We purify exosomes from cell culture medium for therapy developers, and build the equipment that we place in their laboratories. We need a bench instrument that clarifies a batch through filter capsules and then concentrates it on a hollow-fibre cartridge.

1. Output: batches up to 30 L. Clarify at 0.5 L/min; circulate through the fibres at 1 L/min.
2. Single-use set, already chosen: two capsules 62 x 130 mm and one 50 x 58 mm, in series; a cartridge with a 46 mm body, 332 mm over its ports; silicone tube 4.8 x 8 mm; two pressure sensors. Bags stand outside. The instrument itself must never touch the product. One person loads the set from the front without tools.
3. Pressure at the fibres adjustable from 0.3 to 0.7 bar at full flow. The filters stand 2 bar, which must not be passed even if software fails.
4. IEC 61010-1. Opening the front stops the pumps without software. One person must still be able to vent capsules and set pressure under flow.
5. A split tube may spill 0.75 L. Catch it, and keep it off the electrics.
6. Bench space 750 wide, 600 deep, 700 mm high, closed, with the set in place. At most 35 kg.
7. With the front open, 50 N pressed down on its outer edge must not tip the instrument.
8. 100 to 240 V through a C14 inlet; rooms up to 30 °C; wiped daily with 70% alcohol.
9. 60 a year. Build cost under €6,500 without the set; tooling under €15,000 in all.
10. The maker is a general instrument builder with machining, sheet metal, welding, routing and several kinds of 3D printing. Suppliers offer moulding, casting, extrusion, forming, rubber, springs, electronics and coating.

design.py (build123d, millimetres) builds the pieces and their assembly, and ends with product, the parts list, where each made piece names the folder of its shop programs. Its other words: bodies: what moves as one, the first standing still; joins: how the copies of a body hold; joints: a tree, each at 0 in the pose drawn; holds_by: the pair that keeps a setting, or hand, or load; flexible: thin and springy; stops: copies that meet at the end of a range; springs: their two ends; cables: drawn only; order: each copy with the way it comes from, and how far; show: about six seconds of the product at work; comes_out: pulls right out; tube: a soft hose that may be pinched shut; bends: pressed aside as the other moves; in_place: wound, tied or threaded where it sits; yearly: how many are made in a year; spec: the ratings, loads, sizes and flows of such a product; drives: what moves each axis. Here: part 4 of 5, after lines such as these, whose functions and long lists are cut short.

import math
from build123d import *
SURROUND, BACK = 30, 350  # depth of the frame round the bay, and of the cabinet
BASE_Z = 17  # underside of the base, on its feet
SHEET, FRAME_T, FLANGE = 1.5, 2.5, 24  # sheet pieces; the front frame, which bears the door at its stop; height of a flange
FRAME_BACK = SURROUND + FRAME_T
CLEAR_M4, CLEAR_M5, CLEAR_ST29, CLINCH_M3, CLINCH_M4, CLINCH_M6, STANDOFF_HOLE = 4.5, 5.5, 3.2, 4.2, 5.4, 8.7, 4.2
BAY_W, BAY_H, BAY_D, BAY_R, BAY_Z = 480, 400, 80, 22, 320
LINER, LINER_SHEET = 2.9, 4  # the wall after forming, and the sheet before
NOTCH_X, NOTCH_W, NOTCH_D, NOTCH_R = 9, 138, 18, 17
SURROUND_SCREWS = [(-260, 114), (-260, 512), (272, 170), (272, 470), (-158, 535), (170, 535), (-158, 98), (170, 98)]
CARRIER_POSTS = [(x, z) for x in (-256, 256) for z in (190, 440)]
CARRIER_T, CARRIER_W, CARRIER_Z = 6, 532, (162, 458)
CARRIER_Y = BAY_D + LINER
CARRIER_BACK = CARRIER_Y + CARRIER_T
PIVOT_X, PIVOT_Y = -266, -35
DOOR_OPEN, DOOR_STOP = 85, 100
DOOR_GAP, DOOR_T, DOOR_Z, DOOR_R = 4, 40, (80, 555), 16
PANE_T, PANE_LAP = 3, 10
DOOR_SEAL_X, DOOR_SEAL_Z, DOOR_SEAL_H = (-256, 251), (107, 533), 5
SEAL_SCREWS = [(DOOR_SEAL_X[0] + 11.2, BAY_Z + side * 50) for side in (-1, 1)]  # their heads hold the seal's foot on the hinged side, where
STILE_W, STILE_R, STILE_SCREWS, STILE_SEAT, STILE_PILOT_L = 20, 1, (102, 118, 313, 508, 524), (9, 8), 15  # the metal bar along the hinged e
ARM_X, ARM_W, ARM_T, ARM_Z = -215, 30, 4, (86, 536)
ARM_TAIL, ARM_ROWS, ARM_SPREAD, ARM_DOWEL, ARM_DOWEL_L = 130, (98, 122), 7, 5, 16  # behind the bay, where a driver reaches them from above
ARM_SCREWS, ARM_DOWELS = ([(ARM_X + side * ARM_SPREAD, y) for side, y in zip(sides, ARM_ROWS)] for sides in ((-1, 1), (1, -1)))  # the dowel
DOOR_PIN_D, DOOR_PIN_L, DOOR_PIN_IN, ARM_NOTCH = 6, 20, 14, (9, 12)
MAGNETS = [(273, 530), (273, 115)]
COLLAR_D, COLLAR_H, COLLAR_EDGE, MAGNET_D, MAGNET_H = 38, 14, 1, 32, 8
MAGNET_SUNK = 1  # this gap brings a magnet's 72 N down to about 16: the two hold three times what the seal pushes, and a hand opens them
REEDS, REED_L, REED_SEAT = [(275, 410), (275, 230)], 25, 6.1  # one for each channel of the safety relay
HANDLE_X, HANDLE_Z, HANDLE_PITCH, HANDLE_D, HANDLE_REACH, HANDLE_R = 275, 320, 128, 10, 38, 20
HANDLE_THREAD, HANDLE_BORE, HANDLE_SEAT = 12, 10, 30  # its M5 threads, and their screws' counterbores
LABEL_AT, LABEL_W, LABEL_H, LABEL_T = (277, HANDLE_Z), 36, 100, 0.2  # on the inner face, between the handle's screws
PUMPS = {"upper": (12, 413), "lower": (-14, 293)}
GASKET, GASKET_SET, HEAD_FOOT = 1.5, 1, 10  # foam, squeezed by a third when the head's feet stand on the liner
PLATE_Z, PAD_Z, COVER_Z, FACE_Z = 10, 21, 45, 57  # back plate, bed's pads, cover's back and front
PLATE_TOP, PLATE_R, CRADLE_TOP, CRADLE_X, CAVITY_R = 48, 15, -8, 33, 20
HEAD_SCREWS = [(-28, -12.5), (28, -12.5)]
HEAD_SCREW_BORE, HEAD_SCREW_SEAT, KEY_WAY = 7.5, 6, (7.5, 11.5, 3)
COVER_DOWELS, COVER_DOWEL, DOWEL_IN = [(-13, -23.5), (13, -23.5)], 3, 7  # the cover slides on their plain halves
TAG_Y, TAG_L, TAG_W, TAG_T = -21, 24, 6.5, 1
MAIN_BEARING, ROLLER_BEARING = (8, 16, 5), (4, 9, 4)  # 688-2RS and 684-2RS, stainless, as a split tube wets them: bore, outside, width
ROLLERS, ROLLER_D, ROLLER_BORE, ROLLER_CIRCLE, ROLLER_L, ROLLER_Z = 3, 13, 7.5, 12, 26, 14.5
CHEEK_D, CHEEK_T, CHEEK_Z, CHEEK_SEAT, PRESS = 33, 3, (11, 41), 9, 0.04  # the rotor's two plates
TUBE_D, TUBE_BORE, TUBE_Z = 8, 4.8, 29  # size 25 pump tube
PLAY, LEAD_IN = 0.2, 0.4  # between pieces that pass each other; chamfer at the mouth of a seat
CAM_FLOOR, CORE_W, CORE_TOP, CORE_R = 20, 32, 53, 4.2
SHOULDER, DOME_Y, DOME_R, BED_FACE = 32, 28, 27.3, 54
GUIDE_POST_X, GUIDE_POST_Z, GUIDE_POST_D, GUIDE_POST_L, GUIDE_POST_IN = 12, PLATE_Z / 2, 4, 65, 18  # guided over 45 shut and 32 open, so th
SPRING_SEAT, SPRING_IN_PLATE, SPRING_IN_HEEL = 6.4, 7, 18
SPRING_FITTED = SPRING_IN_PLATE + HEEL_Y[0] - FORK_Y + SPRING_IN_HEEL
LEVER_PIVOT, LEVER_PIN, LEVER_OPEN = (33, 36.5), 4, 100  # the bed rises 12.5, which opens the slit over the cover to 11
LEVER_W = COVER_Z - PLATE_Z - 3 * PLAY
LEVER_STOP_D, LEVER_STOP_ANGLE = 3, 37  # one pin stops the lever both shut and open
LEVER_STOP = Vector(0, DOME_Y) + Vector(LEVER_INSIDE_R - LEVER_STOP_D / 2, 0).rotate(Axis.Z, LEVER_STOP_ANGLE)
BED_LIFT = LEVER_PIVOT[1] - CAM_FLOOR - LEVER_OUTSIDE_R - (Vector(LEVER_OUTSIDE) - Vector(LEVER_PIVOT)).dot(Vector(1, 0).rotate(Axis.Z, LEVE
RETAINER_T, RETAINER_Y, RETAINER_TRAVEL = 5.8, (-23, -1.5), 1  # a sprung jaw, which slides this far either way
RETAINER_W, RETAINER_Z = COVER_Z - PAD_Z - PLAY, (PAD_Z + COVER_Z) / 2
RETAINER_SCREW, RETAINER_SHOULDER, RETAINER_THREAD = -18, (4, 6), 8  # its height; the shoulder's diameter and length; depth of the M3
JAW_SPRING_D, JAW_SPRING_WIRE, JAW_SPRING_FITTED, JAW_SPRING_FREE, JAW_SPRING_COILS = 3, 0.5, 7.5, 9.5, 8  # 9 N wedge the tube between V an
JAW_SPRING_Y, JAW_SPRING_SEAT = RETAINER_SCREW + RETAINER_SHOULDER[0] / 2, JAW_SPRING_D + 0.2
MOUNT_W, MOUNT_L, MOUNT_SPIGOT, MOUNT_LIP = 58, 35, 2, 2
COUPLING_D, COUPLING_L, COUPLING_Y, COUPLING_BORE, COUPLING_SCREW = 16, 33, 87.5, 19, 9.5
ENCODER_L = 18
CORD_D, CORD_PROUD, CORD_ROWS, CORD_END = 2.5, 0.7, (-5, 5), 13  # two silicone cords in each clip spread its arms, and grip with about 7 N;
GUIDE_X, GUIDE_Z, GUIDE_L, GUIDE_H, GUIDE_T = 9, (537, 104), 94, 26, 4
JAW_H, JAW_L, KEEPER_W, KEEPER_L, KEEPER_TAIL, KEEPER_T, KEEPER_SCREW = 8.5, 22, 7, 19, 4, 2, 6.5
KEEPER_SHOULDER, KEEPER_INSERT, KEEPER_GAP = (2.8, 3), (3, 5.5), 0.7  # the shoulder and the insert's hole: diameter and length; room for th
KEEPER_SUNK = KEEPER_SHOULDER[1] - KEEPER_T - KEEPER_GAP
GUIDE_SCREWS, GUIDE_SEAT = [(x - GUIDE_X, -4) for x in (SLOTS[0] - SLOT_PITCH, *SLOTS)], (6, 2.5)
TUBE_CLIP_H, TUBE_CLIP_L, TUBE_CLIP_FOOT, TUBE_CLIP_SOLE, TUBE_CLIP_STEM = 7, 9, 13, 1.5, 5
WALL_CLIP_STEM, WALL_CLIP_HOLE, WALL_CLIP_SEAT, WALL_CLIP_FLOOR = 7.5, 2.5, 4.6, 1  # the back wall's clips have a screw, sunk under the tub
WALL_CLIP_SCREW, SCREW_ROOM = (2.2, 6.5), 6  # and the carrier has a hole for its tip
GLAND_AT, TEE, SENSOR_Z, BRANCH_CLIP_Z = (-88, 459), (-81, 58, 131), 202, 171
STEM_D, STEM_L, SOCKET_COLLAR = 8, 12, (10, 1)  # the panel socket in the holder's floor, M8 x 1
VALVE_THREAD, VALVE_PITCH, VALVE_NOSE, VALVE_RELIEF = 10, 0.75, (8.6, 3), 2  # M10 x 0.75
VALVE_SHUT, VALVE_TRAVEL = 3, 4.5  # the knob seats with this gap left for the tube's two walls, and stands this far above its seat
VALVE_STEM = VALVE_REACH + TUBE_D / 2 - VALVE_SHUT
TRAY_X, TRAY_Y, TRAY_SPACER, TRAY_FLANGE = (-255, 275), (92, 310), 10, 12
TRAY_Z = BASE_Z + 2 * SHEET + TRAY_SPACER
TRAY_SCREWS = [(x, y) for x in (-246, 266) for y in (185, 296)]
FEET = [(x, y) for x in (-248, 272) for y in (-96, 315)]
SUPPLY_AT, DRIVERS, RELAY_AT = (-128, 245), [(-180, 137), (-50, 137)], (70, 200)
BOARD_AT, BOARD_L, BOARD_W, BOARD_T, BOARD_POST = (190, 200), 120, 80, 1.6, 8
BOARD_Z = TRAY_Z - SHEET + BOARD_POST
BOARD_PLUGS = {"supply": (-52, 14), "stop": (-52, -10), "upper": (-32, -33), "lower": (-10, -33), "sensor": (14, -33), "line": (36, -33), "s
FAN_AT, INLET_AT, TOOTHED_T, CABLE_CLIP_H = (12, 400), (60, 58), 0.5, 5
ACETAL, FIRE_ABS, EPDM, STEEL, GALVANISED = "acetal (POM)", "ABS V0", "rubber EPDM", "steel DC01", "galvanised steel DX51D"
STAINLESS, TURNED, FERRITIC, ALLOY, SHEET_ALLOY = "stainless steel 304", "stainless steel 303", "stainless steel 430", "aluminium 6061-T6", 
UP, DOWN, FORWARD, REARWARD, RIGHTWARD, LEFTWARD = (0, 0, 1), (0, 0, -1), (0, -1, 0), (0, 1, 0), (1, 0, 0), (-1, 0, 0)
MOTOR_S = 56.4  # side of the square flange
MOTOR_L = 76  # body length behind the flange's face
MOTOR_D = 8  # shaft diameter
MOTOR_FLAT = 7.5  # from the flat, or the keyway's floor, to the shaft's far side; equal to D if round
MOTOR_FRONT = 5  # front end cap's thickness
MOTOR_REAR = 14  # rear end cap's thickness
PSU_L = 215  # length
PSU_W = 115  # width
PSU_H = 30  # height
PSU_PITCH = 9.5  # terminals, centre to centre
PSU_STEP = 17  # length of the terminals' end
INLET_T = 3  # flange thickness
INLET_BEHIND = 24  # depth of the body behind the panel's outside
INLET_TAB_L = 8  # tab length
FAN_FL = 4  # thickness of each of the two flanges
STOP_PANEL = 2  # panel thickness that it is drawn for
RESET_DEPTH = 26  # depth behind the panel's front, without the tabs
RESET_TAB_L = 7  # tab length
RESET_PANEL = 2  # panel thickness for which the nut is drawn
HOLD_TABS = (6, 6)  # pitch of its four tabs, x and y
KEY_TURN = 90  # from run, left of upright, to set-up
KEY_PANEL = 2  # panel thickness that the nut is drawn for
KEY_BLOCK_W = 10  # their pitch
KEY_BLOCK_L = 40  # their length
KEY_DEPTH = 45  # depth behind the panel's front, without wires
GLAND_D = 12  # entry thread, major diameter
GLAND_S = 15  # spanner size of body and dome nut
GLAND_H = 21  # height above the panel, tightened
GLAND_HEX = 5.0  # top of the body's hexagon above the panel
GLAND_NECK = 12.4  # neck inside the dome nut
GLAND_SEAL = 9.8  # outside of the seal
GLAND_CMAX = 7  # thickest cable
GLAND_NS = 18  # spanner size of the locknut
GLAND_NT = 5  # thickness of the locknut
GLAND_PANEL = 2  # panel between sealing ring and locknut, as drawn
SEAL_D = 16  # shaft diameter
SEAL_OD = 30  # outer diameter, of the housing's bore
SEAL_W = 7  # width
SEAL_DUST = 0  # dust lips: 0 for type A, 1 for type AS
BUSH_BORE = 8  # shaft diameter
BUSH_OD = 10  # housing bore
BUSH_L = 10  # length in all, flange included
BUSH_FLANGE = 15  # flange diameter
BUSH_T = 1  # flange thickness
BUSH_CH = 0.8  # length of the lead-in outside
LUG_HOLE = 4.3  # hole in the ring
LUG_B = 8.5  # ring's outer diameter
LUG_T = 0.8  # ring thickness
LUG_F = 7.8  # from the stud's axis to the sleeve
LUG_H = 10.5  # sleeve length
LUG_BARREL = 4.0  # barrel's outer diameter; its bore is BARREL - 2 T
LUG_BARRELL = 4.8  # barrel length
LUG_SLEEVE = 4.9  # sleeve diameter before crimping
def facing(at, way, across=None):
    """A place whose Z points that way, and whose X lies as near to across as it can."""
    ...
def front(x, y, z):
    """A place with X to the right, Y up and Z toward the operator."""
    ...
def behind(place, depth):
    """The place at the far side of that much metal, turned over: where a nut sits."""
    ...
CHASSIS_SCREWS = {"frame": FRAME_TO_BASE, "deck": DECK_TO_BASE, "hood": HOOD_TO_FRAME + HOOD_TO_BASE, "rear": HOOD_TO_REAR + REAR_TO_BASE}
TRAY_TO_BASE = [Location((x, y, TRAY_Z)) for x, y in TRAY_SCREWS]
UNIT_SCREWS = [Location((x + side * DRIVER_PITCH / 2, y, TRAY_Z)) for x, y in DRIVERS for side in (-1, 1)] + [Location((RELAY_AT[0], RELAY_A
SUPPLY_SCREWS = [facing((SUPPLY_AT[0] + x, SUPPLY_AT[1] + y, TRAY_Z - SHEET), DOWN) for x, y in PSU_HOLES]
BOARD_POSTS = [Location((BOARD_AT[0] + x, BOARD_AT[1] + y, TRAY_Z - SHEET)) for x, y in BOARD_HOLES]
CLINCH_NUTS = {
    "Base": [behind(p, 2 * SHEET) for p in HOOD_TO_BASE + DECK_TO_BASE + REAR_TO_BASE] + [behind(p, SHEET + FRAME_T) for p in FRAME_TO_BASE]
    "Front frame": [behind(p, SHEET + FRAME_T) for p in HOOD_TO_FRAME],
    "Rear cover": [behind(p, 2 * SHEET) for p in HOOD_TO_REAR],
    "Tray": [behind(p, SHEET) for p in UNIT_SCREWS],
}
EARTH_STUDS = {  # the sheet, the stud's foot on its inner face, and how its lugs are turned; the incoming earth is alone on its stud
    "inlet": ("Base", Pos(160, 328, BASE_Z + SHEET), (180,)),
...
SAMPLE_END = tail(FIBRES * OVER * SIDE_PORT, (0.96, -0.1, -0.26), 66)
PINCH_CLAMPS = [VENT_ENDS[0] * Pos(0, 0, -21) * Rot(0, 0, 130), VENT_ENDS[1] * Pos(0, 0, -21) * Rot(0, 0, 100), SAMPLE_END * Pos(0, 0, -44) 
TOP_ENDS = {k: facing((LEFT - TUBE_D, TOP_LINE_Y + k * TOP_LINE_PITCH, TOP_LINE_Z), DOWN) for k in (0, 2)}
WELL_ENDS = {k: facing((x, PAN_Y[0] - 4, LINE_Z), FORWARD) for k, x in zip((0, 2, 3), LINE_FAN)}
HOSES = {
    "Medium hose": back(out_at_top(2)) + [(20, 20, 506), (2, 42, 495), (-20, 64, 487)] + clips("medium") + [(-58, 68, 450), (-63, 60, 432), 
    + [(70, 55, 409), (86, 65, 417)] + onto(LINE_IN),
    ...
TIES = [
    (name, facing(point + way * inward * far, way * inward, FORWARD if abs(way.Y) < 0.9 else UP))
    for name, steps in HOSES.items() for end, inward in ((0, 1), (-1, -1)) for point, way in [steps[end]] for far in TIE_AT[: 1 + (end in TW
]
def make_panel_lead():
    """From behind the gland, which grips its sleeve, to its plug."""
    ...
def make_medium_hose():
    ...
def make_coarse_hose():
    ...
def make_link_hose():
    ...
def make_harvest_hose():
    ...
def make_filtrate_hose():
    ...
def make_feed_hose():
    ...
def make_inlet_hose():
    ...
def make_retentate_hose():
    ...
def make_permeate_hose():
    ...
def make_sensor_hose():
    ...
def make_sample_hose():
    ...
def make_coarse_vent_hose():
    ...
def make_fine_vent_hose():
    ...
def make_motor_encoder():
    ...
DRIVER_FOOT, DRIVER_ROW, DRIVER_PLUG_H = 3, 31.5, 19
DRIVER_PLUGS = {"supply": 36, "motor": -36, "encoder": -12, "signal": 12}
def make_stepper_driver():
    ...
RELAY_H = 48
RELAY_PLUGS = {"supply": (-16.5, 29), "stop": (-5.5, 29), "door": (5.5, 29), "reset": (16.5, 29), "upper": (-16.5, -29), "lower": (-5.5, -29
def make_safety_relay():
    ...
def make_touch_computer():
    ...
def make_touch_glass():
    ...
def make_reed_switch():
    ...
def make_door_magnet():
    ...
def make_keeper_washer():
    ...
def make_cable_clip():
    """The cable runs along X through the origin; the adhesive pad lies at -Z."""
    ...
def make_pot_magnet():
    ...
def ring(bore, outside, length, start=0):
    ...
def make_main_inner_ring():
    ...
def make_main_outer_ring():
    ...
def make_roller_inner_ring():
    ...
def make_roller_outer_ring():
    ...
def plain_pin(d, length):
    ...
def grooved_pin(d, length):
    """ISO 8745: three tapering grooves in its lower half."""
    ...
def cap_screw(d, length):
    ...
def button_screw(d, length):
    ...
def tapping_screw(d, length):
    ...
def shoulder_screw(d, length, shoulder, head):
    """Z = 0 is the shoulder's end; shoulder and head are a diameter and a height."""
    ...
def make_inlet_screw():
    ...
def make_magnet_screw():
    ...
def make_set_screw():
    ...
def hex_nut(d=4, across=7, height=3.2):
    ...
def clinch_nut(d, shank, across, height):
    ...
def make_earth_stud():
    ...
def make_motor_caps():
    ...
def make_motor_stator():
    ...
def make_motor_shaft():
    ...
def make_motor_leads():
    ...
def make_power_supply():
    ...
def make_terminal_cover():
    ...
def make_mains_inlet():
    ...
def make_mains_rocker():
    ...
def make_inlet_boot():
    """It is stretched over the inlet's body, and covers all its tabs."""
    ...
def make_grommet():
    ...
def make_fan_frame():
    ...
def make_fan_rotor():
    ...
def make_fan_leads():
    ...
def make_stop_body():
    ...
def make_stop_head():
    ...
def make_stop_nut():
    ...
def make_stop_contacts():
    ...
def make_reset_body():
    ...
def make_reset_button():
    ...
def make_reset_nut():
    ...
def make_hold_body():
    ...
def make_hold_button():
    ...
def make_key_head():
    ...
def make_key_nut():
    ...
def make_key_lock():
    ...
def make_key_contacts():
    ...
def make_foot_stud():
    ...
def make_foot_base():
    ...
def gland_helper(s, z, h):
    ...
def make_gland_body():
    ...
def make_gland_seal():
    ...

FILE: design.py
def make_gland_dome_nut():
    low, mouth = GLAND_HEX + 1, GLAND_CMAX / 2 + 0.7
    with BuildPart() as nut:
        add(gland_helper(GLAND_S, low, 0.64 * GLAND_H - low))
        with BuildSketch(Plane.XZ):  # the rounded dome
            with BuildLine():
                Polyline((0, low), (0.48 * GLAND_S, low), (0.48 * GLAND_S, 0.7 * GLAND_H))
                RadiusArc((0.48 * GLAND_S, 0.7 * GLAND_H), (mouth + 0.5, GLAND_H), -0.42 * GLAND_S)
                Polyline((mouth + 0.5, GLAND_H), (0, GLAND_H), (0, low))
            make_face()
        revolve(axis=Axis.Z)
        with BuildSketch(Plane.XZ):  # thread, then the cone that squeezes the seal
            Polygon((0, low - 1), (GLAND_NECK / 2 + 0.05, low - 1), (GLAND_NECK / 2 + 0.05, 0.67 * GLAND_H), (GLAND_SEAL / 2, 0.7 * GLAND_H + 0.1), (mouth, 0.93 * GLAND_H), (mouth, GLAND_H + 1), (0, GLAND_H + 1), align=None)
        revolve(axis=Axis.Z, mode=Mode.SUBTRACT)
    return nut.part


def make_gland_locknut():
    with BuildPart() as nut:
        add(gland_helper(GLAND_NS, GLAND_PANEL, GLAND_NT), rotation=(180, 0, 0))
        Cylinder(GLAND_D / 2 + 0.05, 4 * GLAND_H, mode=Mode.SUBTRACT)
    return nut.part


def make_shaft_seal():
    r, h, w = SEAL_D / 2, (SEAL_OD - SEAL_D) / 2, SEAL_W  # h is the room between shaft and housing
    ring = [(0.93, 0), (1, 0.1), (1, 0.9), (0.93, 1), (0.76, 1), (0.72, 0.95), (0.72, 0.28)]
    # the lip touches the shaft at 0.72 of the width: steep (45 deg) on the oil side, shallow (25 deg) on the air side
    lip = [(0.3, 0.28), (0.25, 0.42), (0.3, 0.56), (0.3, 0.76), (0.36, 0.8), (0.36, 0.88), (0.3, 0.95), (0.23, 0.95), (0, 0.72), (0.205, 0.28), (0.22, 0)]
    with BuildPart() as seal:
        with BuildSketch(Plane.XZ):
            with BuildLine():
                Polyline(*[(r + a * h, b * w) for a, b in ring], *[(r + a * w, b * w) for a, b in lip], close=True)
            make_face()
            with Locations((r + 0.34 * w, 0.66 * w)):
                Circle(0.07 * w)  # the garter spring, in its groove, a little to the air side of the edge
            if SEAL_DUST:
                with BuildLine():
                    Polyline(*[(r + a * w, b * w) for a, b in [(0.25, 0.02), (0.25, 0.2), (0, 0.1), (0, 0.04)]], close=True)
                make_face()
        revolve(axis=Axis.Z)
    return seal.part


def make_door_bush():
    with BuildPart() as bush:
        with Locations((0, 0, BUSH_T - BUSH_L)):
            Cylinder(BUSH_OD / 2, BUSH_L, align=(Align.CENTER, Align.CENTER, Align.MIN))
        chamfer(bush.edges().filter_by(GeomType.CIRCLE).sort_by(Axis.Z)[0], BUSH_CH, BUSH_CH * math.tan(math.radians(30)), reference=bush.faces().filter_by(GeomType.CYLINDER)[0])
        Cylinder(BUSH_FLANGE / 2, BUSH_T, align=(Align.CENTER, Align.CENTER, Align.MIN))
        Cylinder(BUSH_BORE / 2, 3 * BUSH_L, mode=Mode.SUBTRACT)
        rims = bush.edges().filter_by(GeomType.CIRCLE)
        chamfer(rims.group_by(Axis.Z)[-1].sort_by(SortBy.RADIUS)[0], 0.3 * BUSH_T)
        fillet(rims.group_by(Axis.Z)[-1].sort_by(SortBy.RADIUS)[-1], 0.2 * BUSH_T)
    return bush.part


def make_earth_lug():
    with BuildPart() as terminal:
        with BuildSketch():
            Circle(LUG_B / 2)
            with Locations((LUG_F / 2 - 0.1, 0)):
                Rectangle(LUG_F - 0.2, 0.85 * LUG_BARREL)  # the neck, which runs into the barrel
            Circle(LUG_HOLE / 2, mode=Mode.SUBTRACT)
        extrude(amount=LUG_T)
        with BuildSketch(Plane.YZ.offset(LUG_F - 0.8)):
            with Locations((0, LUG_BARREL / 2)):
                Circle(LUG_BARREL / 2)
                Circle(LUG_BARREL / 2 - LUG_T, mode=Mode.SUBTRACT)
        extrude(amount=LUG_BARRELL)
    return terminal.part


def make_earth_lug_sleeve():
    with BuildPart() as sleeve:
        with BuildSketch(Plane.YZ.offset(LUG_F)):
            with Locations((0, LUG_BARREL / 2)):
                Circle(LUG_SLEEVE / 2)
                Circle(LUG_BARREL / 2 + 0.03, mode=Mode.SUBTRACT)
        extrude(amount=LUG_H)
        fillet(sleeve.edges().filter_by(GeomType.CIRCLE).group_by(Axis.X)[-1].sort_by(SortBy.RADIUS)[-1], 0.2)
    return sleeve.part


# ================================================================ where every copy stands
def in_heads(*places):
    return [head * place for head in HEADS for place in places]


def in_door(*places):
    return [DOOR * place for place in places]


def in_grooves(clips):
    return [clip * Pos(0, 0, z) for clip in clips for z in CORD_ROWS]


def at_points(points, z):
    return [Pos(x, y, z) for x, y in points]


DOOR = Pos(PIVOT_X, PIVOT_Y, 0) * Rot(0, 0, -DOOR_OPEN) * Pos(-PIVOT_X, -PIVOT_Y, 0) * front(0, -DOOR_GAP, 0)
RIM = front(0, 0, 0)
GUIDES = [front(GUIDE_X, NOTCH_D, z) for z in GUIDE_Z]
KEEPERS = [guide * Pos(x, KEEPER_SCREW, GUIDE_T + JAW_H) for guide in GUIDES for x in JAWS]
MOUNTS = [front(x, CARRIER_BACK, z) for x, z in PUMPS.values()]
MOTORS = [mount * Pos(0, 0, -MOUNT_L) for mount in MOUNTS]
COUPLINGS = [front(x, COUPLING_Y + COUPLING_L, z) for x, z in PUMPS.values()]
ROLLER_BEARINGS = in_heads(*[Pos(p.X, p.Y, z) for p in ROLLER_PLACES for z in (ROLLER_Z, ROLLER_Z + ROLLER_L - ROLLER_BEARING[2])])
MAIN_BEARINGS = in_heads(Pos(0, 0, PLATE_Z - MAIN_BEARING[2]), Pos(0, 0, COVER_Z))
LEVERS = in_heads(Pos(0, 0, PLATE_Z + PLAY + LEVER_W / 2))
JAW_X = [side * (CRADLE_X + RETAINER_SHOULDER[1] / 2) for side in (-1, 1)]
KNOB = VALVE * VALVE_TOP * Pos(0, 0, VALVE_TRAVEL - VALVE_STEM)
SEAL_MIDDLE = (sum(DOOR_SEAL_X) / 2, sum(DOOR_SEAL_Z) / 2)
LUG_Z = TOOTHED_T + 3.2  # over the first washer and nut
LUGS = [stud * Pos(0, 0, LUG_Z + k * LUG_T) * Rot(0, 0, turn) for _, stud, turns in EARTH_STUDS.values() for k, turn in enumerate(turns)]
EARTH_WASHERS = [stud * Pos(0, 0, z) for _, stud, turns in EARTH_STUDS.values() for z in (0, LUG_Z + len(turns) * LUG_T)]
CABLE_CLIPS = [  # what each sticks on, and its place, with X along the cable
    *[("Front frame", facing((281, FRAME_BACK + CABLE_CLIP_H, z), REARWARD, DOWN)) for z in (360, 185)],
    ("Carrier", facing((75, CARRIER_BACK + CABLE_CLIP_H, 430), REARWARD, UP)), ("Rear cover", facing((FAN_AT[0], BACK - SHEET - CABLE_CLIP_H, 300), FORWARD, UP)),
    ("Carrier", facing((128, CARRIER_BACK + CABLE_CLIP_H, 412), REARWARD, UP)),
]
SUPPLY = Pos(SUPPLY_AT[0], SUPPLY_AT[1], TRAY_Z)
FOOT_PLACES = at_points(FEET, BASE_Z)

PLACES = {
    "Base": [Location()],
    "Front frame": [Location()],
    "Rear cover": [Location()],
    "Hood": [Location()],
    "Deck": [Location()],
    "Well": [PAN],
    "Tray": [Location()],
    "Liner": [RIM],
    "Surround": [RIM],
    "Carrier": [front(0, CARRIER_BACK, 0)],
    "Carrier post": [front(x, CARRIER_Y, z) for x, z in CARRIER_POSTS],
    "Cartridge clip": FILTER_CLIPS[:2],
    "Capsule clip": FILTER_CLIPS[2:4],
    "Final clip": FILTER_CLIPS[4:],
    "Filter rest": [front(x, BAY_D, z) for x, z in RESTS],
    "Tube guide": GUIDES,
    "Guide keeper": [place * Pos(0, 0, KEEPER_GAP) for place in KEEPERS],
    "Valve body": [VALVE],
    "Valve screw": [KNOB],
    "Tube clip": list(SIDE_CLIPS.values()),
    "Wall clip": list(BACK_CLIPS.values()),
    "Branch clip": [front(TEE[0], TEE[1], BRANCH_CLIP_Z) * Rot(0, 0, 90)],
    "Sensor holder": [LINE_SENSOR],
    "Magnet collar": [front(x, 0, z) for x, z in MAGNETS],
    "Hinge block": [Pos(ARM_X, FRAME_BACK, z) for z in ARM_Z],
    "Hinge arm": [Pos(0, 0, z) for z in ARM_Z],
    "Hinge pin": [facing((PIVOT_X, PIVOT_Y, ARM_Z[0] + ARM_T), UP), facing((PIVOT_X, PIVOT_Y, ARM_Z[1]), DOWN)],
    "Door frame": [DOOR],
    "Hinge stile": [DOOR],
    "Pane": in_door(Pos(0, 0, DOOR_T - PANE_T)),
    "Long seal": in_door(*[facing((SEAL_MIDDLE[0], z, 0), DOWN, (way, 0, 0)) for z, way in zip(DOOR_SEAL_Z, (-1, 1))]),
    "Short seal": in_door(*[facing((x, SEAL_MIDDLE[1], 0), DOWN, (0, way, 0)) for x, way in zip(DOOR_SEAL_X, (1, -1))]),
    "Handle": in_door(Pos(HANDLE_X, HANDLE_Z, DOOR_T)),
    "Strike": in_door(*at_points(MAGNETS, STRIKE_Z)),
    "Door label": in_door(facing((*LABEL_AT, 0), DOWN)),
    "Head gasket": in_heads(Pos(0, 0, -(GASKET + GASKET_SET) / 2)),
    "Head housing": HEADS,
    "Head cover": HEADS,
    "Tube bed": HEADS,
    "Left lever": LEVERS,
    "Right lever": LEVERS,
    "Lever pin": in_heads(*at_points(both_sides(*LEVER_PIVOT), 0)),
    "Retainer": in_heads(*[facing((x - RETAINER_T / 2, 0, RETAINER_Z), RIGHTWARD, DOWN) for x in JAW_X]),
    "Retainer spring": in_heads(*[facing((x, JAW_SPRING_Y, TUBE_Z), (0, 1, 0)) for x in JAW_X]),
    "Badge": in_heads(Pos(0, 0, BED_FACE - TAG_T)),
    "Type plate": in_heads(Pos(0, TAG_Y, FACE_Z - TAG_T)),
    "Rotor shaft": HEADS,
    "Rotor plate": in_heads(Pos(0, 0, CHEEK_Z[0]), Pos(0, 0, CHEEK_Z[1] + CHEEK_T) * Rot(0, 180, 0)),
    "Roller": in_heads(*[Pos(p.X, p.Y, ROLLER_Z) for p in ROLLER_PLACES]),
    "Roller pin": in_heads(*[Pos(p.X, p.Y, ROLLER_Z + ROLLER_L / 2) for p in ROLLER_PLACES]),
    "Bed spring": in_heads(SPRING_MOUTH * Pos(0, 0, -SPRING_IN_PLATE)),
    "Motor mount": MOUNTS,
    "Coupling": COUPLINGS,
    "Control board": [Pos(BOARD_AT[0], BOARD_AT[1], BOARD_Z)],
    "Main inner ring": MAIN_BEARINGS,
    "Main outer ring": MAIN_BEARINGS,
    "Roller inner ring": ROLLER_BEARINGS,
    "Roller outer ring": ROLLER_BEARINGS,
    "Guide post": in_heads(*[seat * Pos(0, 0, GUIDE_POST_IN - GUIDE_POST_L) for seat in POST_SEATS]),
    "Lever stop": in_heads(*at_points(both_sides(LEVER_STOP.X, LEVER_STOP.Y), 0)),
    "Cover dowel": in_heads(*at_points(COVER_DOWELS, COVER_Z - DOWEL_IN)),
    "Shaft seal": [mount * Pos(0, 0, -MOUNT_LIP - SEAL_W) for mount in MOUNTS],  # the open side, with the spring, faces the bay
    "Motor caps": MOTORS,
    "Motor stator": MOTORS,
    "Motor shaft": MOTORS,
    "Motor leads": MOTORS,
    "Motor encoder": MOTORS,
    "Stepper driver": at_points(DRIVERS, TRAY_Z),
    "Safety relay": at_points([RELAY_AT], TRAY_Z),
    "Power supply": [SUPPLY],
    "Terminal cover": [SUPPLY],
    "Touch computer": [SCREEN],
    "Touch glass": [SCREEN],
    "Stop body": [STOP],
    "Stop head": [STOP],
    "Stop nut": [STOP * Pos(0, 0, STOP_PANEL - SHEET)],
    "Stop contacts": [STOP],
    "Reset body": [RESET],
    "Reset button": [RESET],
    "Reset nut": [RESET * Pos(0, 0, RESET_PANEL - SHEET)],
    "Hold body": [HOLD],
    "Hold button": [HOLD],
    "Hold nut": [HOLD * Pos(0, 0, RESET_PANEL - SHEET)],
    "Key head": [KEY],
    "Key lock": [KEY * Rot(0, 0, KEY_TURN / 2)],
    "Key nut": [KEY * Pos(0, 0, KEY_PANEL - SHEET)],
    "Key contacts": [KEY],
    "Fan frame": [FAN],
    "Fan rotor": [FAN],
    "Fan leads": [FAN],
    "Mains inlet": [INLET],
    "Mains rocker": [INLET],
    "Inlet boot": [INLET],
    "Grommet": [GROMMET],
    "Cartridge cord": in_grooves(FILTER_CLIPS[:2]),
    "Capsule cord": in_grooves(FILTER_CLIPS[2:4]),
    "Final cord": in_grooves(FILTER_CLIPS[4:]),
    "Sensor socket": [LINE_SENSOR],
    "Sensor nut": [behind(LINE_SENSOR, TUBE_CLIP_H + LINER)],
    "Gland body": [GLAND],
    "Gland seal": [GLAND],
    "Gland dome nut": [GLAND],
    "Gland locknut": [GLAND * Pos(0, 0, GLAND_PANEL - LINER)],
    "Panel lead": [Location()],
    "Lead plug": [PLUGS],
    "Reed switch": [front(x, SURROUND, z) for x, z in REEDS],
    "Door magnet": in_door(*at_points(REEDS, 0)),
    "Pot magnet": [front(x, MAGNET_H + MAGNET_SUNK - COLLAR_H, z) for x, z in MAGNETS],
    "Door bush": in_door(*DOOR_BUSHES),
    "Door stop pin": in_door(*[seat * Pos(0, 0, -DOOR_PIN_IN) for seat in DOOR_PIN_SEATS]),
    "Arm dowel": [place for z in ARM_Z for place in at_points(ARM_DOWELS, z + ARM_T - ARM_DOWEL_L)],
    "Foot stud": FOOT_PLACES,
    "Foot base": FOOT_PLACES,
    "Earth stud": [stud * Pos(0, 0, -FRAME_T if sheet == "Front frame" else -SHEET) for sheet, stud, _ in EARTH_STUDS.values()],
    "Earth washer": EARTH_WASHERS,
    "Earth lug": LUGS,
    "Earth lug sleeve": LUGS,
    "Earth nut": [washer * Pos(0, 0, TOOTHED_T) for washer in EARTH_WASHERS],
    "Cable clip": [place for _, place in CABLE_CLIPS],
    "Foot nut": at_points(FEET, BASE_Z + SHEET),
    "Clinch nut": [place for places in CLINCH_NUTS.values() for place in places],
    "Board standoff": BOARD_POSTS,
    "Tray spacer": at_points(TRAY_SCREWS, BASE_Z + SHEET),
    "Magnet insert": [front(x, LINER, z) for x, z in MAGNETS],
    "Keeper insert": [place * Pos(0, 0, -KEEPER_SUNK) for place in KEEPERS],
    "Keeper washer": KEEPERS,
    "Inlet nut": [behind(place, SHEET) for place in INLET_HOLES],
    "Inlet screw": [place * Pos(0, 0, INLET_T + 0.2) for place in INLET_HOLES],
    "Fan nut": [place * Pos(0, 0, FAN_FL) for place in FAN_HOLES],
    "Chassis screw": [place for places in CHASSIS_SCREWS.values() for place in places],
    "Unit screw": [place * Pos(0, 0, DRIVER_FOOT) for place in UNIT_SCREWS],
    "Supply screw": SUPPLY_SCREWS,
    "Screen screw": [behind(SCREEN * place, SHEET) for place in at_points(SCREEN_HOLES, 0)],
    "Tray screw": TRAY_TO_BASE,
    "Fan screw": [behind(place, SHEET) for place in FAN_HOLES],
    "Frame screw": [front(x, SURROUND, z) for x, z in BLOCK_SCREWS + CARRIER_POSTS],
    "Carrier screw": [facing((x, CARRIER_BACK, z), REARWARD) for x, z in CARRIER_POSTS],
    "Board screw": [place * Pos(0, 0, BOARD_POST + BOARD_T) for place in BOARD_POSTS],
    "Arm screw": [place for z in ARM_Z for place in at_points(ARM_SCREWS, z + ARM_T)],
    "Handle screw": in_door(*[facing((x, z, HANDLE_SEAT), DOWN) for x, z in HANDLE_FEET]),
    "Head screw": in_heads(*at_points(HEAD_SCREWS, FACE_Z - HEAD_SCREW_SEAT)),
    "Motor screw": [behind(motor * place, MOTOR_FRONT) for motor in MOTORS for place in at_points(MOTOR_HOLES, 0)],
    "Set screw": [coupling * facing((0, MOTOR_FLAT - MOTOR_D / 2 + 4, COUPLING_SCREW), (0, 1, 0)) for coupling in COUPLINGS],
    "Magnet screw": [front(x, 0.5 + MAGNET_SUNK - COLLAR_H, z) for x, z in MAGNETS],
    "Surround screw": [facing((x, FRAME_BACK, z), REARWARD) for x, z in SURROUND_SCREWS],
    "Stile screw": in_door(*[seat * Pos(0, 0, -STILE_SEAT[1]) for seat in STILE_SEATS]),
    "Clip screw": [facing((x, CARRIER_BACK, z), REARWARD) for x, z in CLIP_HOLES],
    "Guide screw": [front(x, NOTCH_D - GUIDE_T + GUIDE_SEAT[1], z) for x, z in GUIDE_HOLES],
    "Keeper screw": [place * Pos(0, 0, -KEEPER_SUNK) for place in KEEPERS],
    "Retainer screw": in_heads(*RETAINER_SEATS),
    "Seal screw": in_door(*[facing((x, z, -1), DOWN) for x, z in SEAL_SCREWS]),
    "Wall screw": [front(x, BAY_D - WALL_CLIP_FLOOR, z) for x, z in WALL_CLIP_SCREWS],
    "Cartridge tube": [FIBRES],
    "Cartridge cap": [FIBRES, FIBRES * OVER],
    "Cartridge nut": [FIBRES, FIBRES * OVER],
    "Fibre bundle": [FIBRES],
    "Capsule bowl": [COARSE, FINE],
    "Capsule base": [COARSE * OVER, FINE * OVER],
    "Capsule element": [COARSE, FINE],
    "Final bowl": [LAST],
    "Final base": [LAST * OVER],
    "Final element": [LAST],
    "Pink vent filter": VENT_ENDS[:1],
    "White vent filter": VENT_ENDS[1:],
    "Sample port": [SAMPLE_END],
    "Line sensor": [LINE_SENSOR],
    "Pressure sensor": [SENSOR],
    "Sensor plug": [PLUGS * OVER],
    "Tee": [Pos(TEE)],
    "Pinch clamp": PINCH_CLAMPS,
    "Line coupling": [*TOP_ENDS.values(), *WELL_ENDS.values()],
    "Hose tie": [place for _, place in TIES],
    **{name: [Location()] for name in HOSES},
}


def placed(name, piece):
    return [place * piece for place in PLACES[name]]


if __name__ == "__main__":
    assembly = Compound(children=[
        *placed("Base", make_base()),  # Base
        *placed("Front frame", make_front_frame()),  # Front frame
        *placed("Rear cover", make_rear_cover()),  # Rear cover
        *placed("Hood", make_hood()),  # Hood
        *placed("Deck", make_deck()),  # Deck
        *placed("Well", make_well()),  # Well
        *placed("Tray", make_tray()),  # Tray
        *placed("Liner", make_liner()),  # Liner
        *placed("Surround", make_surround()),  # Surround
        *placed("Carrier", make_carrier()),  # Carrier
        *placed("Carrier post", make_carrier_post()),  # Carrier post
        *placed("Cartridge clip", make_cartridge_clip()),  # Cartridge clip
        *placed("Capsule clip", make_capsule_clip()),  # Capsule clip
        *placed("Final clip", make_final_clip()),  # Final clip
        *placed("Filter rest", make_filter_rest()),  # Filter rest
        *placed("Tube guide", make_tube_guide()),  # Tube guide
        *placed("Guide keeper", make_guide_keeper()),  # Guide keeper
        *placed("Valve body", make_valve_body()),  # Valve body
        *placed("Valve screw", make_valve_screw()),  # Valve screw
        *placed("Tube clip", make_tube_clip()),  # Tube clip
        *placed("Wall clip", make_wall_clip()),  # Wall clip
        *placed("Branch clip", make_branch_clip()),  # Branch clip
        *placed("Sensor holder", make_sensor_holder()),  # Sensor holder
        *placed("Magnet collar", make_magnet_collar()),  # Magnet collar
        *placed("Hinge block", make_hinge_block()),  # Hinge block
        *placed("Hinge arm", make_hinge_arm()),  # Hinge arm
        *placed("Hinge pin", make_hinge_pin()),  # Hinge pin
        *placed("Door frame", make_door_frame()),  # Door frame
        *placed("Hinge stile", make_hinge_stile()),  # Hinge stile
        *placed("Pane", make_pane()),  # Pane
        *placed("Long seal", make_long_seal()),  # Long seal

        *placed("Short seal", make_short_seal()),  # Short seal
        *placed("Handle", make_handle()),  # Handle
        *placed("Strike", make_strike()),  # Strike
        *placed("Door label", make_door_label()),  # Door label
        *placed("Head gasket", make_head_gasket()),  # Head gasket
        *placed("Head housing", make_head_housing()),  # Head housing
        *placed("Head cover", make_head_cover()),  # Head cover
        *placed("Tube bed", make_tube_bed()),  # Tube bed
        *placed("Left lever", make_left_lever()),  # Left lever
        *placed("Right lever", make_right_lever()),  # Right lever
        *placed("Lever pin", make_lever_pin()),  # Lever pin
        *placed("Retainer", make_retainer()),  # Retainer
        *placed("Retainer spring", make_retainer_spring()),  # Retainer spring
        *placed("Badge", make_badge()),  # Badge
        *placed("Type plate", make_type_plate()),  # Type plate
        *placed("Rotor shaft", make_rotor_shaft()),  # Rotor shaft
        *placed("Rotor plate", make_rotor_plate()),  # Rotor plate
        *placed("Roller", make_roller()),  # Roller
        *placed("Roller pin", make_roller_pin()),  # Roller pin
        *placed("Bed spring", make_bed_spring()),  # Bed spring
        *placed("Motor mount", make_motor_mount()),  # Motor mount
        *placed("Coupling", make_coupling()),  # Coupling
        *placed("Control board", make_control_board()),  # Control board
        *placed("Main inner ring", make_main_inner_ring()),  # Main inner ring
        *placed("Main outer ring", make_main_outer_ring()),  # Main outer ring
        *placed("Roller inner ring", make_roller_inner_ring()),  # Roller inner ring
        *placed("Roller outer ring", make_roller_outer_ring()),  # Roller outer ring
        *placed("Guide post", plain_pin(GUIDE_POST_D, GUIDE_POST_L)),  # Guide post
        *placed("Lever stop", grooved_pin(LEVER_STOP_D, 20)),  # Lever stop
        *placed("Cover dowel", grooved_pin(COVER_DOWEL, 12)),  # Cover dowel
        *placed("Shaft seal", make_shaft_seal()),  # Shaft seal
        *placed("Motor caps", make_motor_caps()),  # Motor caps
        *placed("Motor stator", make_motor_stator()),  # Motor stator
        *placed("Motor shaft", make_motor_shaft()),  # Motor shaft
        *placed("Motor leads", make_motor_leads()),  # Motor leads
        *placed("Motor encoder", make_motor_encoder()),  # Motor encoder
        *placed("Stepper driver", make_stepper_driver()),  # Stepper driver
        *placed("Safety relay", make_safety_relay()),  # Safety relay
        *placed("Power supply", make_power_supply()),  # Power supply
        *placed("Terminal cover", make_terminal_cover()),  # Terminal cover
        *placed("Touch computer", make_touch_computer()),  # Touch computer
        *placed("Touch glass", make_touch_glass()),  # Touch glass
        *placed("Stop body", make_stop_body()),  # Stop body
        *placed("Stop head", make_stop_head()),  # Stop head
        *placed("Stop nut", make_stop_nut()),  # Stop nut
        *placed("Stop contacts", make_stop_contacts()),  # Stop contacts
        *placed("Reset body", make_reset_body()),  # Reset body
        *placed("Reset button", make_reset_button()),  # Reset button
        *placed("Reset nut", make_reset_nut()),  # Reset nut
        *placed("Hold body", make_hold_body()),  # Hold body
        *placed("Hold button", make_hold_button()),  # Hold button
        *placed("Hold nut", make_reset_nut()),  # Hold nut
        *placed("Key head", make_key_head()),  # Key head
        *placed("Key lock", make_key_lock()),  # Key lock
        *placed("Key nut", make_key_nut()),  # Key nut
        *placed("Key contacts", make_key_contacts()),  # Key contacts
        *placed("Fan frame", make_fan_frame()),  # Fan frame
        *placed("Fan rotor", make_fan_rotor()),  # Fan rotor
        *placed("Fan leads", make_fan_leads()),  # Fan leads
        *placed("Mains inlet", make_mains_inlet()),  # Mains inlet
        *placed("Mains rocker", make_mains_rocker()),  # Mains rocker
        *placed("Inlet boot", make_inlet_boot()),  # Inlet boot
        *placed("Grommet", make_grommet()),  # Grommet
        *placed("Cartridge cord", make_cartridge_cord()),  # Cartridge cord
        *placed("Capsule cord", make_capsule_cord()),  # Capsule cord
        *placed("Final cord", make_final_cord()),  # Final cord
        *placed("Sensor socket", make_sensor_socket()),  # Sensor socket
        *placed("Sensor nut", hex_nut(STEM_D, 13, 4)),  # Sensor nut
        *placed("Gland body", make_gland_body()),  # Gland body
        *placed("Gland seal", make_gland_seal()),  # Gland seal
        *placed("Gland dome nut", make_gland_dome_nut()),  # Gland dome nut
        *placed("Gland locknut", make_gland_locknut()),  # Gland locknut
        *placed("Panel lead", make_panel_lead()),  # Panel lead
        *placed("Lead plug", make_lead_plug()),  # Lead plug
        *placed("Reed switch", make_reed_switch()),  # Reed switch
        *placed("Door magnet", make_door_magnet()),  # Door magnet
        *placed("Pot magnet", make_pot_magnet()),  # Pot magnet
        *placed("Door bush", make_door_bush()),  # Door bush
        *placed("Door stop pin", grooved_pin(DOOR_PIN_D, DOOR_PIN_L)),  # Door stop pin
        *placed("Arm dowel", grooved_pin(ARM_DOWEL, ARM_DOWEL_L)),  # Arm dowel
        *placed("Foot stud", make_foot_stud()),  # Foot stud
        *placed("Foot base", make_foot_base()),  # Foot base
        *placed("Earth stud", make_earth_stud()),  # Earth stud
        *placed("Earth washer", ring(4.3, 8, TOOTHED_T)),  # Earth washer
        *placed("Earth lug", make_earth_lug()),  # Earth lug
        *placed("Earth lug sleeve", make_earth_lug_sleeve()),  # Earth lug sleeve
        *placed("Earth nut", hex_nut()),  # Earth nut
        *placed("Cable clip", make_cable_clip()),  # Cable clip
        *placed("Foot nut", clinch_nut(6, CLINCH_M6, 11, 4)),  # Foot nut
        *placed("Clinch nut", clinch_nut(4, CLINCH_M4, 7.9, 2)),  # Clinch nut
        *placed("Board standoff", ring(3, STANDOFF_HOLE, BOARD_POST)),  # Board standoff
        *placed("Tray spacer", ring(4.3, 8, TRAY_SPACER)),  # Tray spacer
        *placed("Magnet insert", ring(5, 6, 8, -8)),  # Magnet insert
        *placed("Keeper insert", ring(2, KEEPER_INSERT[0], 4, -4)),  # Keeper insert
        *placed("Keeper washer", make_keeper_washer()),  # Keeper washer
        *placed("Inlet nut", clinch_nut(3, CLINCH_M3, 6.3, 1.5)),  # Inlet nut
        *placed("Inlet screw", make_inlet_screw()),  # Inlet screw
        *placed("Fan nut", hex_nut()),  # Fan nut
        *placed("Chassis screw", button_screw(4, 8)),  # Chassis screw
        *placed("Unit screw", button_screw(4, 8)),  # Unit screw
        *placed("Supply screw", button_screw(4, 5)),  # Supply screw
        *placed("Screen screw", button_screw(4, 6)),  # Screen screw
        *placed("Tray screw", button_screw(4, 16)),  # Tray screw
        *placed("Fan screw", button_screw(4, 10)),  # Fan screw
        *placed("Frame screw", button_screw(4, 12)),  # Frame screw
        *placed("Carrier screw", button_screw(4, 16)),  # Carrier screw
        *placed("Board screw", button_screw(3, 6)),  # Board screw
        *placed("Arm screw", cap_screw(5, 12)),  # Arm screw
        *placed("Handle screw", cap_screw(5, 20)),  # Handle screw
        *placed("Head screw", cap_screw(4, 60)),  # Head screw
        *placed("Motor screw", cap_screw(4, 45)),  # Motor screw
        *placed("Set screw", make_set_screw()),  # Set screw
        *placed("Magnet screw", make_magnet_screw()),  # Magnet screw
        *placed("Surround screw", tapping_screw(4.2, 19)),  # Surround screw
        *placed("Stile screw", tapping_screw(4.2, 25)),  # Stile screw
        *placed("Clip screw", tapping_screw(3.5, 16)),  # Clip screw
        *placed("Guide screw", tapping_screw(2.9, 13)),  # Guide screw
        *placed("Keeper screw", shoulder_screw(2, 3.2, KEEPER_SHOULDER, (4.5, 1.3))),  # Keeper screw
        *placed("Retainer screw", shoulder_screw(3, 7, RETAINER_SHOULDER, (7, 1.8))),  # Retainer screw
        *placed("Seal screw", tapping_screw(2.2, 6.5)),  # Seal screw
        *placed("Wall screw", tapping_screw(*WALL_CLIP_SCREW)),  # Wall screw
        *placed("Cartridge tube", make_cartridge_tube()),  # Cartridge tube
        *placed("Cartridge cap", make_cartridge_cap()),  # Cartridge cap
        *placed("Cartridge nut", make_cartridge_nut()),  # Cartridge nut
        *placed("Fibre bundle", make_fibre_bundle()),  # Fibre bundle
        *placed("Capsule bowl", make_capsule_bowl()),  # Capsule bowl
        *placed("Capsule base", make_capsule_base()),  # Capsule base
        *placed("Capsule element", make_capsule_element()),  # Capsule element
        *placed("Final bowl", make_final_bowl()),  # Final bowl
        *placed("Final base", make_final_base()),  # Final base
        *placed("Final element", make_final_element()),  # Final element
        *placed("Pink vent filter", make_vent_filter()),  # Pink vent filter
        *placed("White vent filter", make_vent_filter()),  # White vent filter
        *placed("Sample port", make_sample_port()),  # Sample port
        *placed("Line sensor", make_line_sensor()),  # Line sensor
        *placed("Pressure sensor", make_pressure_sensor()),  # Pressure sensor
        *placed("Sensor plug", make_sensor_plug()),  # Sensor plug
        *placed("Tee", make_tee()),  # Tee
        *placed("Pinch clamp", make_pinch_clamp()),  # Pinch clamp
        *placed("Line coupling", make_line_coupling()),  # Line coupling
        *placed("Hose tie", make_hose_tie()),  # Hose tie
        *placed("Medium hose", make_medium_hose()),  # Medium hose
        *placed("Coarse hose", make_coarse_hose()),  # Coarse hose
        *placed("Link hose", make_link_hose()),  # Link hose
        *placed("Harvest hose", make_harvest_hose()),  # Harvest hose
        *placed("Filtrate hose", make_filtrate_hose()),  # Filtrate hose
        *placed("Feed hose", make_feed_hose()),  # Feed hose
        *placed("Inlet hose", make_inlet_hose()),  # Inlet hose
        *placed("Retentate hose", make_retentate_hose()),  # Retentate hose
        *placed("Permeate hose", make_permeate_hose()),  # Permeate hose
        *placed("Sensor hose", make_sensor_hose()),  # Sensor hose
        *placed("Sample hose", make_sample_hose()),  # Sample hose
        *placed("Coarse vent hose", make_coarse_vent_hose()),  # Coarse vent hose
        *placed("Fine vent hose", make_fine_vent_hose()),  # Fine vent hose
    ])


# ================================================================ product
def copies(*names, share=0, of=1):
    """The names of these pieces' copies; or, of so many equal shares of them, one."""
    return [f"{name}-{k + 1}" for name in names for k in range(len(PLACES[name])) if k * of // len(PLACES[name]) == share]


def copies_at(name, places):
    return [f"{name}-{k + 1}" for k, place in enumerate(PLACES[name]) if any(place is p for p in places)]


def place_of(copy):
    name, _, number = copy.rpartition("-")
    return PLACES[name][int(number) - 1]


def put(names, way, travel=40):
    return [{"put": names, "from": [round(v, 4) for v in Vector(way).normalized()], "travel": travel}]


def fit(names, travel=30):
    """Steps that bring each copy down its own Z: screws, nuts, pins and bushes."""
    steps = {}
    for name in names:
        steps.setdefault(tuple(round(v, 4) + 0.0 for v in heading(place_of(name))), []).append(name)
    return [step for way, some in steps.items() for step in put(some, way, travel)]


def aside(name, first, *steps):
    return [{"group": name, "steps": [{"put": first}, *sum(steps, [])]}]


def joined(some, others, how):
    """Each of some is joined to its own, or its share's, one of the others."""
    return [[a, others[k * len(others) // len(some)], how] for k, a in enumerate(some)]


def point(place, x=0, y=0, z=0):
    return tuple((place * Pos(x, y, z)).position)


def cable(d, finish, *steps):
    return {"d": d, "finish": finish + " plastic", "through": [["frame", list(at), list(way)] for at, way in steps]}


def made(folder, material, finish):
    return {"folder": folder, "material": material, "finish": finish}


def bought(name, material, finish, grams, *threads):
    """threads: male or not, diameter, pitch, from and to."""
    return {"bought": name, "material": material, "finish": finish, "grams": grams, "threads": [dict(zip(("male", "d", "pitch", "from", "to"), t)) for t in threads]}


def along_z(male, d, pitch, start, end, at=(0, 0)):
    return male, d, pitch, [*at, start], [*at, end]


def tapped(piece, *threads):
    return {**piece, "threads": [dict(zip(("male", "d", "pitch", "from", "to"), t)) for t in threads]}


def pump_bodies(side, p):
    own = lambda *names: copies(*names, share=p, of=2)
    return {
        f"{side} rotor": own("Rotor shaft", "Rotor plate", "Roller pin", "Roller inner ring", "Main inner ring", "Coupling", "Set screw", "Motor shaft"),
        **{f"{side} roller {k + 1}": copies("Roller", "Roller outer ring", share=p * ROLLERS + k, of=2 * ROLLERS) for k in range(ROLLERS)},
        f"{side} bed": own("Tube bed", "Badge", "Guide post"),
        **{f"{side} {hand} retainer": [jaw] for hand, jaw in zip(HANDS, own("Retainer"))},
        f"{side} left lever": own("Left lever"),
        f"{side} right lever": own("Right lever"),
    }


def pump_joints(side, p):
    head, bed = HEADS[p], f"Tube bed-{p + 1}"
    hinge = lambda name, on, moves, x, y, way=REARWARD: {"name": name, "type": "hinge", "on": on, "moves": moves, "at": point(head, x, y, TUBE_Z), "axis": way}
    levers = [("left", FORWARD, -LEVER_PIVOT[0]), ("right", REARWARD, LEVER_PIVOT[0])]
    return [
        hinge(f"{side} pump", "frame", f"{side} rotor", 0, 0),
        *[hinge(f"{side} roller {k + 1}", f"{side} rotor", f"{side} roller {k + 1}", at.X, at.Y) for k, at in enumerate(ROLLER_PLACES)],
        *[{**hinge(f"{side} {hand} lever", "frame", f"{side} {hand} lever", x, LEVER_PIVOT[1], way), "range": [0, LEVER_OPEN], "holds_by": [f"{hand.title()} lever-{p + 1}", bed]} for hand, way, x in levers],
        {"name": f"{side} bed", "type": "slide", "on": "frame", "moves": f"{side} bed", "at": point(head, 0, CAM_FLOOR, GUIDE_POST_Z), "axis": UP, "range": [0, round(BED_LIFT, 2)],
         "after": {f"{side} {hand} lever": LEVER_OPEN for hand, _, _ in levers}},
        *[{"name": f"{side} {hand} retainer", "type": "slide", "on": "frame", "moves": f"{side} {hand} retainer", "at": point(head, x, RETAINER_SCREW, TUBE_Z), "axis": UP,
           "range": [-RETAINER_TRAVEL, RETAINER_TRAVEL]} for hand, x in zip(HANDS, JAW_X)],
    ]


def pump_stops(side, p):
    levers = zip(HANDS, copies("Lever stop", share=p, of=2))
    jaws = zip(HANDS, copies("Retainer", share=p, of=2), copies("Retainer screw", share=p, of=2))
    return [
        *[{"joint": f"{side} {hand} lever", "at": at, "between": [f"{hand.title()} lever-{p + 1}", pin]} for hand, pin in levers for at in (0, LEVER_OPEN)],
        {"joint": f"{side} bed", "at": 0, "between": [f"Tube bed-{p + 1}", f"Head housing-{p + 1}"]},
        {"joint": f"{side} bed", "at": round(BED_LIFT, 2), "between": [f"Tube bed-{p + 1}", f"Right lever-{p + 1}"]},
        *[{"joint": f"{side} {hand} retainer", "at": at, "between": pair} for hand, *pair in jaws for at in (-RETAINER_TRAVEL, RETAINER_TRAVEL)],
    ]


def pump_springs(side, p):
    pushed = [(f"Bed spring-{p + 1}", "bed", SPRING_FITTED), *((copy, f"{hand} retainer", JAW_SPRING_FITTED) for hand, copy in zip(HANDS, copies("Retainer spring", share=p, of=2)))]
    return [{"copy": copy, "from": ["frame", point(place_of(copy))], "to": [f"{side} {body}", point(place_of(copy), z=length)]} for copy, body, length in pushed]


def head_steps(side, p):
    own = lambda *names: copies(*names, share=p, of=2)
    main = lambda k: copies("Main inner ring", "Main outer ring", share=2 * p + k, of=4)
    small = lambda k: copies("Roller inner ring", "Roller outer ring", share=2 * ROLLERS * p + k, of=4 * ROLLERS)
    rollers = [f"{side} roller set {k + 1}" for k in range(ROLLERS)]
    steps = []
    for k, name in enumerate(rollers):
        steps += aside(name, [own("Roller")[k]], put(small(2 * k), REARWARD), put([own("Roller pin")[k]], FORWARD), put(small(2 * k + 1), FORWARD))
    steps += aside(f"{side} rotor set", own("Rotor shaft"), put(own("Rotor plate")[:1], REARWARD), *[put(["@" + name], FORWARD, 50) for name in rollers], put(own("Rotor plate")[1:], FORWARD))
    steps += aside(f"{side} cover set", own("Head cover"), put(main(1), REARWARD), fit(own("Type plate")))
    steps += aside(f"{side} bed set", own("Tube bed"), fit(own("Badge")), put(own("Guide post"), DOWN))
    steps += aside(
        f"{side} head", own("Head housing"), put(main(0), FORWARD, 50), fit(own("Cover dowel"), 50),
        put(own("Retainer")[:1], LEFTWARD), put(own("Retainer")[1:], RIGHTWARD), put(own("Retainer spring"), DOWN), fit(own("Retainer screw")),
        put([f"@{side} rotor set"], FORWARD, 70), put([f"@{side} cover set"], FORWARD), fit(own("Bed spring"), 50), put([f"@{side} bed set"], UP, 90),
        put(own("Lever stop"), REARWARD), put(own("Left lever", "Right lever"), UP, 50), put(own("Lever pin"), REARWARD, 50),
    )
    return steps + fit(own("Head gasket"), 90) + put([f"@{side} head"], FORWARD, 110) + fit(own("Head screw"), 100)


def drive_steps(side, p):
    own = lambda *names: copies(*names, share=p, of=2)
    return aside(f"{side} mount", own("Motor mount"), put(own("Shaft seal"), REARWARD, 50)) + aside(f"{side} motor", own(*MOTOR_PARTS), fit(own("Coupling")), fit(own("Set screw")))


def lay(*names):
    return [{"put": [name], "in_place": "threaded"} for name in names]


def push_on(name, way, length):
    """It comes in from the front, and goes that far along its barb or tube."""
    return {"put": [name], "path": [[round(v, 3) for v in Vector(way) * length], [0, -100, 0]]}


def capsule_steps(k, vent, vent_filter):
    """A capsule gets its vent line, and is snapped into its clip."""
    parts = copies("Capsule bowl", "Capsule base", "Capsule element", share=k, of=2)
    line = put(copies(vent), heading(place_of(parts[0])), 20), put([f"Pinch clamp-{k + 1}"], heading(VENT_ENDS[k])), fit(copies(vent_filter))
    return aside(f"capsule {k + 1}", parts, *line) + put([f"@capsule {k + 1}"], FORWARD, 90)


def press_stud(name):
    return put([f"Earth stud-{list(EARTH_STUDS).index(name) + 1}"], -heading(EARTH_STUDS[name][1]))


def earth_steps(name):
    """Washer and nut, the lugs, and another washer and nut."""
    k, pair = list(EARTH_STUDS).index(name), lambda n: fit([f"Earth washer-{n}"]) + fit([f"Earth nut-{n}"])
    studs = [stud for stud, (*_, turns) in EARTH_STUDS.items() for _ in turns]
    return pair(2 * k + 1) + [step for n, stud in enumerate(studs, 1) if stud == name for step in fit([f"Earth lug-{n}", f"Earth lug sleeve-{n}"])] + pair(2 * k + 2)


def lug_end(k):
    return point(LUGS[k], LUG_F + LUG_H, 0, LUG_BARREL / 2)


def lug_way(k):
    return tuple(Plane(LUGS[k]).x_dir)


def clipped(k, aside=0):
    """A cable's two points in one of the cable clips."""
    place = CABLE_CLIPS[k][1]
    return [(point(place, x, aside), tuple(Plane(place).x_dir)) for x in (-6, 6)]


def chassis_screws(which):
    return fit(copies_at("Chassis screw", CHASSIS_SCREWS[which]))


def nuts_of(sheet):
    return copies_at("Clinch nut", CLINCH_NUTS[sheet])


def supply_terminal(k):
    return point(SUPPLY, (PSU_L - PSU_STEP) / 2 + 3, 3 - PSU_W / 2 + (k + 0.5) * PSU_PITCH, PSU_H - 11)


def inlet_tab(x, y):
    return point(INLET, x, y, -INLET_BEHIND - INLET_TAB_L)


def driver_plug(k, name):
    return DRIVERS[k][0] + DRIVER_PLUGS[name], DRIVERS[k][1] + DRIVER_ROW, TRAY_Z + DRIVER_PLUG_H


def relay_plug(name, aside=0, along=0):
    return RELAY_AT[0] + RELAY_PLUGS[name][0] + aside, RELAY_AT[1] + RELAY_PLUGS[name][1] + along, TRAY_Z + RELAY_H


def key_terminal(block, side):
    """A wire's entry into one of the key switch's blocks, from above (1) or below (-1)."""
    return point(KEY, (block - 1) * KEY_BLOCK_W, side * KEY_BLOCK_L / 2, 8 - KEY_DEPTH)


def hold_tab(x, y):
    return point(HOLD, x * HOLD_TABS[0] / 2, y * HOLD_TABS[1] / 2, -RESET_DEPTH - RESET_TAB_L)


def board_plug(name, aside=0, rise=0.5):
    return BOARD_AT[0] + BOARD_PLUGS[name][0] + aside, BOARD_AT[1] + BOARD_PLUGS[name][1], BOARD_Z + BOARD_T + rise


def bridge(d, finish, a, b, z):
    """A cable that rises from one plug, runs over at that height and drops into another."""
    over = (Vector(b[0], b[1], 0) - Vector(a[0], a[1], 0)).normalized()
    return cable(d, finish, (a, UP), (((a[0] + b[0]) / 2, (a[1] + b[1]) / 2, z), tuple(over)), (b, DOWN))


def motor_leads(p):
    return point(MOTORS[p], 0, -MOTOR_S / 2 - 12, 0.6 * MOTOR_REAR - MOTOR_L)


def encoder_plug(p):
    return point(MOTORS[p], 0, -23, -MOTOR_L - ENCODER_L / 2)


def pump_moves(share):
    turns = {side: share * turn for side, turn in zip(PUMPS, SHOW_TURNS)}
    rollers = {f"{side} roller {k + 1}": round(-turn * (ROLLER_CIRCLE / (ROLLER_D / 2) + 1)) for side, turn in turns.items() for k in range(ROLLERS)}
    return {f"{side} pump": turn for side, turn in turns.items()} | rollers


def lever_moves(angle):
    return {f"{side} {hand} lever": angle for side in PUMPS for hand in HANDS}


def bed_moves(lift):
    return {f"{side} bed": lift for side in PUMPS}


SIDES, HANDS = [(side, p) for p, side in enumerate(PUMPS)], ("left", "right")
CLIPPED = ("Cartridge", "Capsule", "Final")
BASE_STUDS = [name for name, (sheet, *_) in EARTH_STUDS.items() if sheet == "Base"]
KEEPER_JOINTS = [f"keeper {k + 1}" for k in range(len(KEEPERS))]
VALVE_TURN, SHOW_TURNS = 360 * VALVE_TRAVEL / VALVE_PITCH, (720, -1440)
MOTOR_PARTS = ("Motor caps", "Motor stator", "Motor shaft", "Motor leads", "Motor encoder")
DOOR_IN, DOOR_OUT, DOOR_LEFT = -heading(DOOR), heading(DOOR), -Plane(DOOR).x_dir
HOSE_ENDS = {
    "Medium hose": ("Line coupling-2", "Line sensor-1"), "Coarse hose": ("Line sensor-1", "Capsule bowl-1"), "Link hose": ("Capsule base-1", "Capsule bowl-2"),
    "Harvest hose": ("Capsule base-2", "Final bowl-1"), "Filtrate hose": ("Final base-1", "Line coupling-5"), "Feed hose": ("Line coupling-4", "Tee-1"), "Inlet hose": ("Tee-1", "Cartridge nut-2"),
    "Retentate hose": ("Cartridge nut-1", "Line coupling-3"), "Permeate hose": ("Cartridge cap-1", "Line coupling-1"), "Sensor hose": ("Tee-1", "Pressure sensor-1"),
    "Sample hose": ("Cartridge cap-2", "Sample port-1"), "Coarse vent hose": ("Capsule bowl-1", "Pink vent filter-1"), "Fine vent hose": ("Capsule bowl-2", "White vent filter-1"),
}
WHITE, WHITE_COAT, IVORY, SLATE = "#f4f4f2 plastic", "#f4f4f2 paint", "#eceadb plastic", "#46474c plastic"
CREAM, MILKY, SILICONE = "#e3d9a6 plastic", "#dedecc plastic", "#dcddd6 rubber"
MOTOR = "closed-loop stepper motor NEMA 23, 56 x 76, D shaft 8, 1.9 N m, 2.8 A, with 1000-line encoder"
MAIN_BEARING_NAME = "ball bearing 688-2RS, 8 x 16 x 5, stainless, sealed on both sides"
ROLLER_BEARING_NAME = "ball bearing 684-2RS, 4 x 9 x 4, stainless, sealed on both sides"
SUPPLY_NAME = "enclosed power supply 24 V 200 W, 8.8 A, 215 x 115 x 30"
SCREEN_NAME = "touch panel computer 10.1 inch, 24 V 12 W, RS-485"
STOP_NAME = "emergency stop button 22 mm, 40 mm head, twist release, 2 NC"
RESET_NAME = "panel push button 16 mm, momentary, flush, 3 A"
HOLD_NAME = "three-position enabling switch 16 mm, off-on-off, momentary, 2 contacts, 3 A"
KEY_NAME = "panel key switch 22 mm, 2 positions, maintained, 3 NO"
FAN_NAME = "axial fan 80 x 80 x 25, 24 V, 64 m3/h"
INLET_NAME = "IEC appliance inlet with switch and fuse, C14, 10 A, screwed"
GLAND_NAME = "cable gland M12 x 1.5, cable 3.5 to 7 mm, nylon, IP68"
FOOT_NAME = "levelling foot M6 x 30, base 30, 80 kg"
LUG_NAME = "crimp ring terminal M4, blue, 1.5-2.5 mm2"
CARTRIDGE_NAME = "hollow-fibre cartridge 46 x 280, 300 kDa, hose barbs, sterile"
CAPSULE_NAME = "pleated filter capsule 62 x 130, hose barbs, vent and drain, sterile"
FINAL_NAME = "pleated filter capsule 50 x 58, 0.2 um, hose barbs, sterile"
VENT_NAME = "disc vent filter 26, 0.2 um, with hose barb"

product = {
    "name": "Exosome harvester: cell culture clarification and purification system",
    "yearly": 60,
    "pieces": {
        "Base": made("base", GALVANISED, "zinc steel"),
        "Front frame": made("front_frame", STEEL, "black paint"),
        "Rear cover": made("rear_cover", SHEET_ALLOY, WHITE_COAT),
        "Hood": made("hood", SHEET_ALLOY, WHITE_COAT),
        "Deck": made("deck", STEEL, WHITE_COAT),
        "Well": made("well", FIRE_ABS, "black plastic"),
        "Tray": made("tray", SHEET_ALLOY, "aluminium"),
        "Liner": made("liner", FIRE_ABS, WHITE),
        "Surround": made("surround", FIRE_ABS, "#7399dc paint"),
        "Carrier": tapped(made("carrier", ALLOY, "aluminium"), *[along_z(False, 4, 0.7, 0, CARRIER_T, (x + dx, z + dz)) for x, z in PUMPS.values() for dx, dz in HEAD_SCREWS + MOTOR_HOLES]),
        "Carrier post": made("carrier_post", ALLOY, "aluminium"),
        "Cartridge clip": made("cartridge_clip", ACETAL, WHITE),
        "Capsule clip": made("capsule_clip", ACETAL, WHITE),
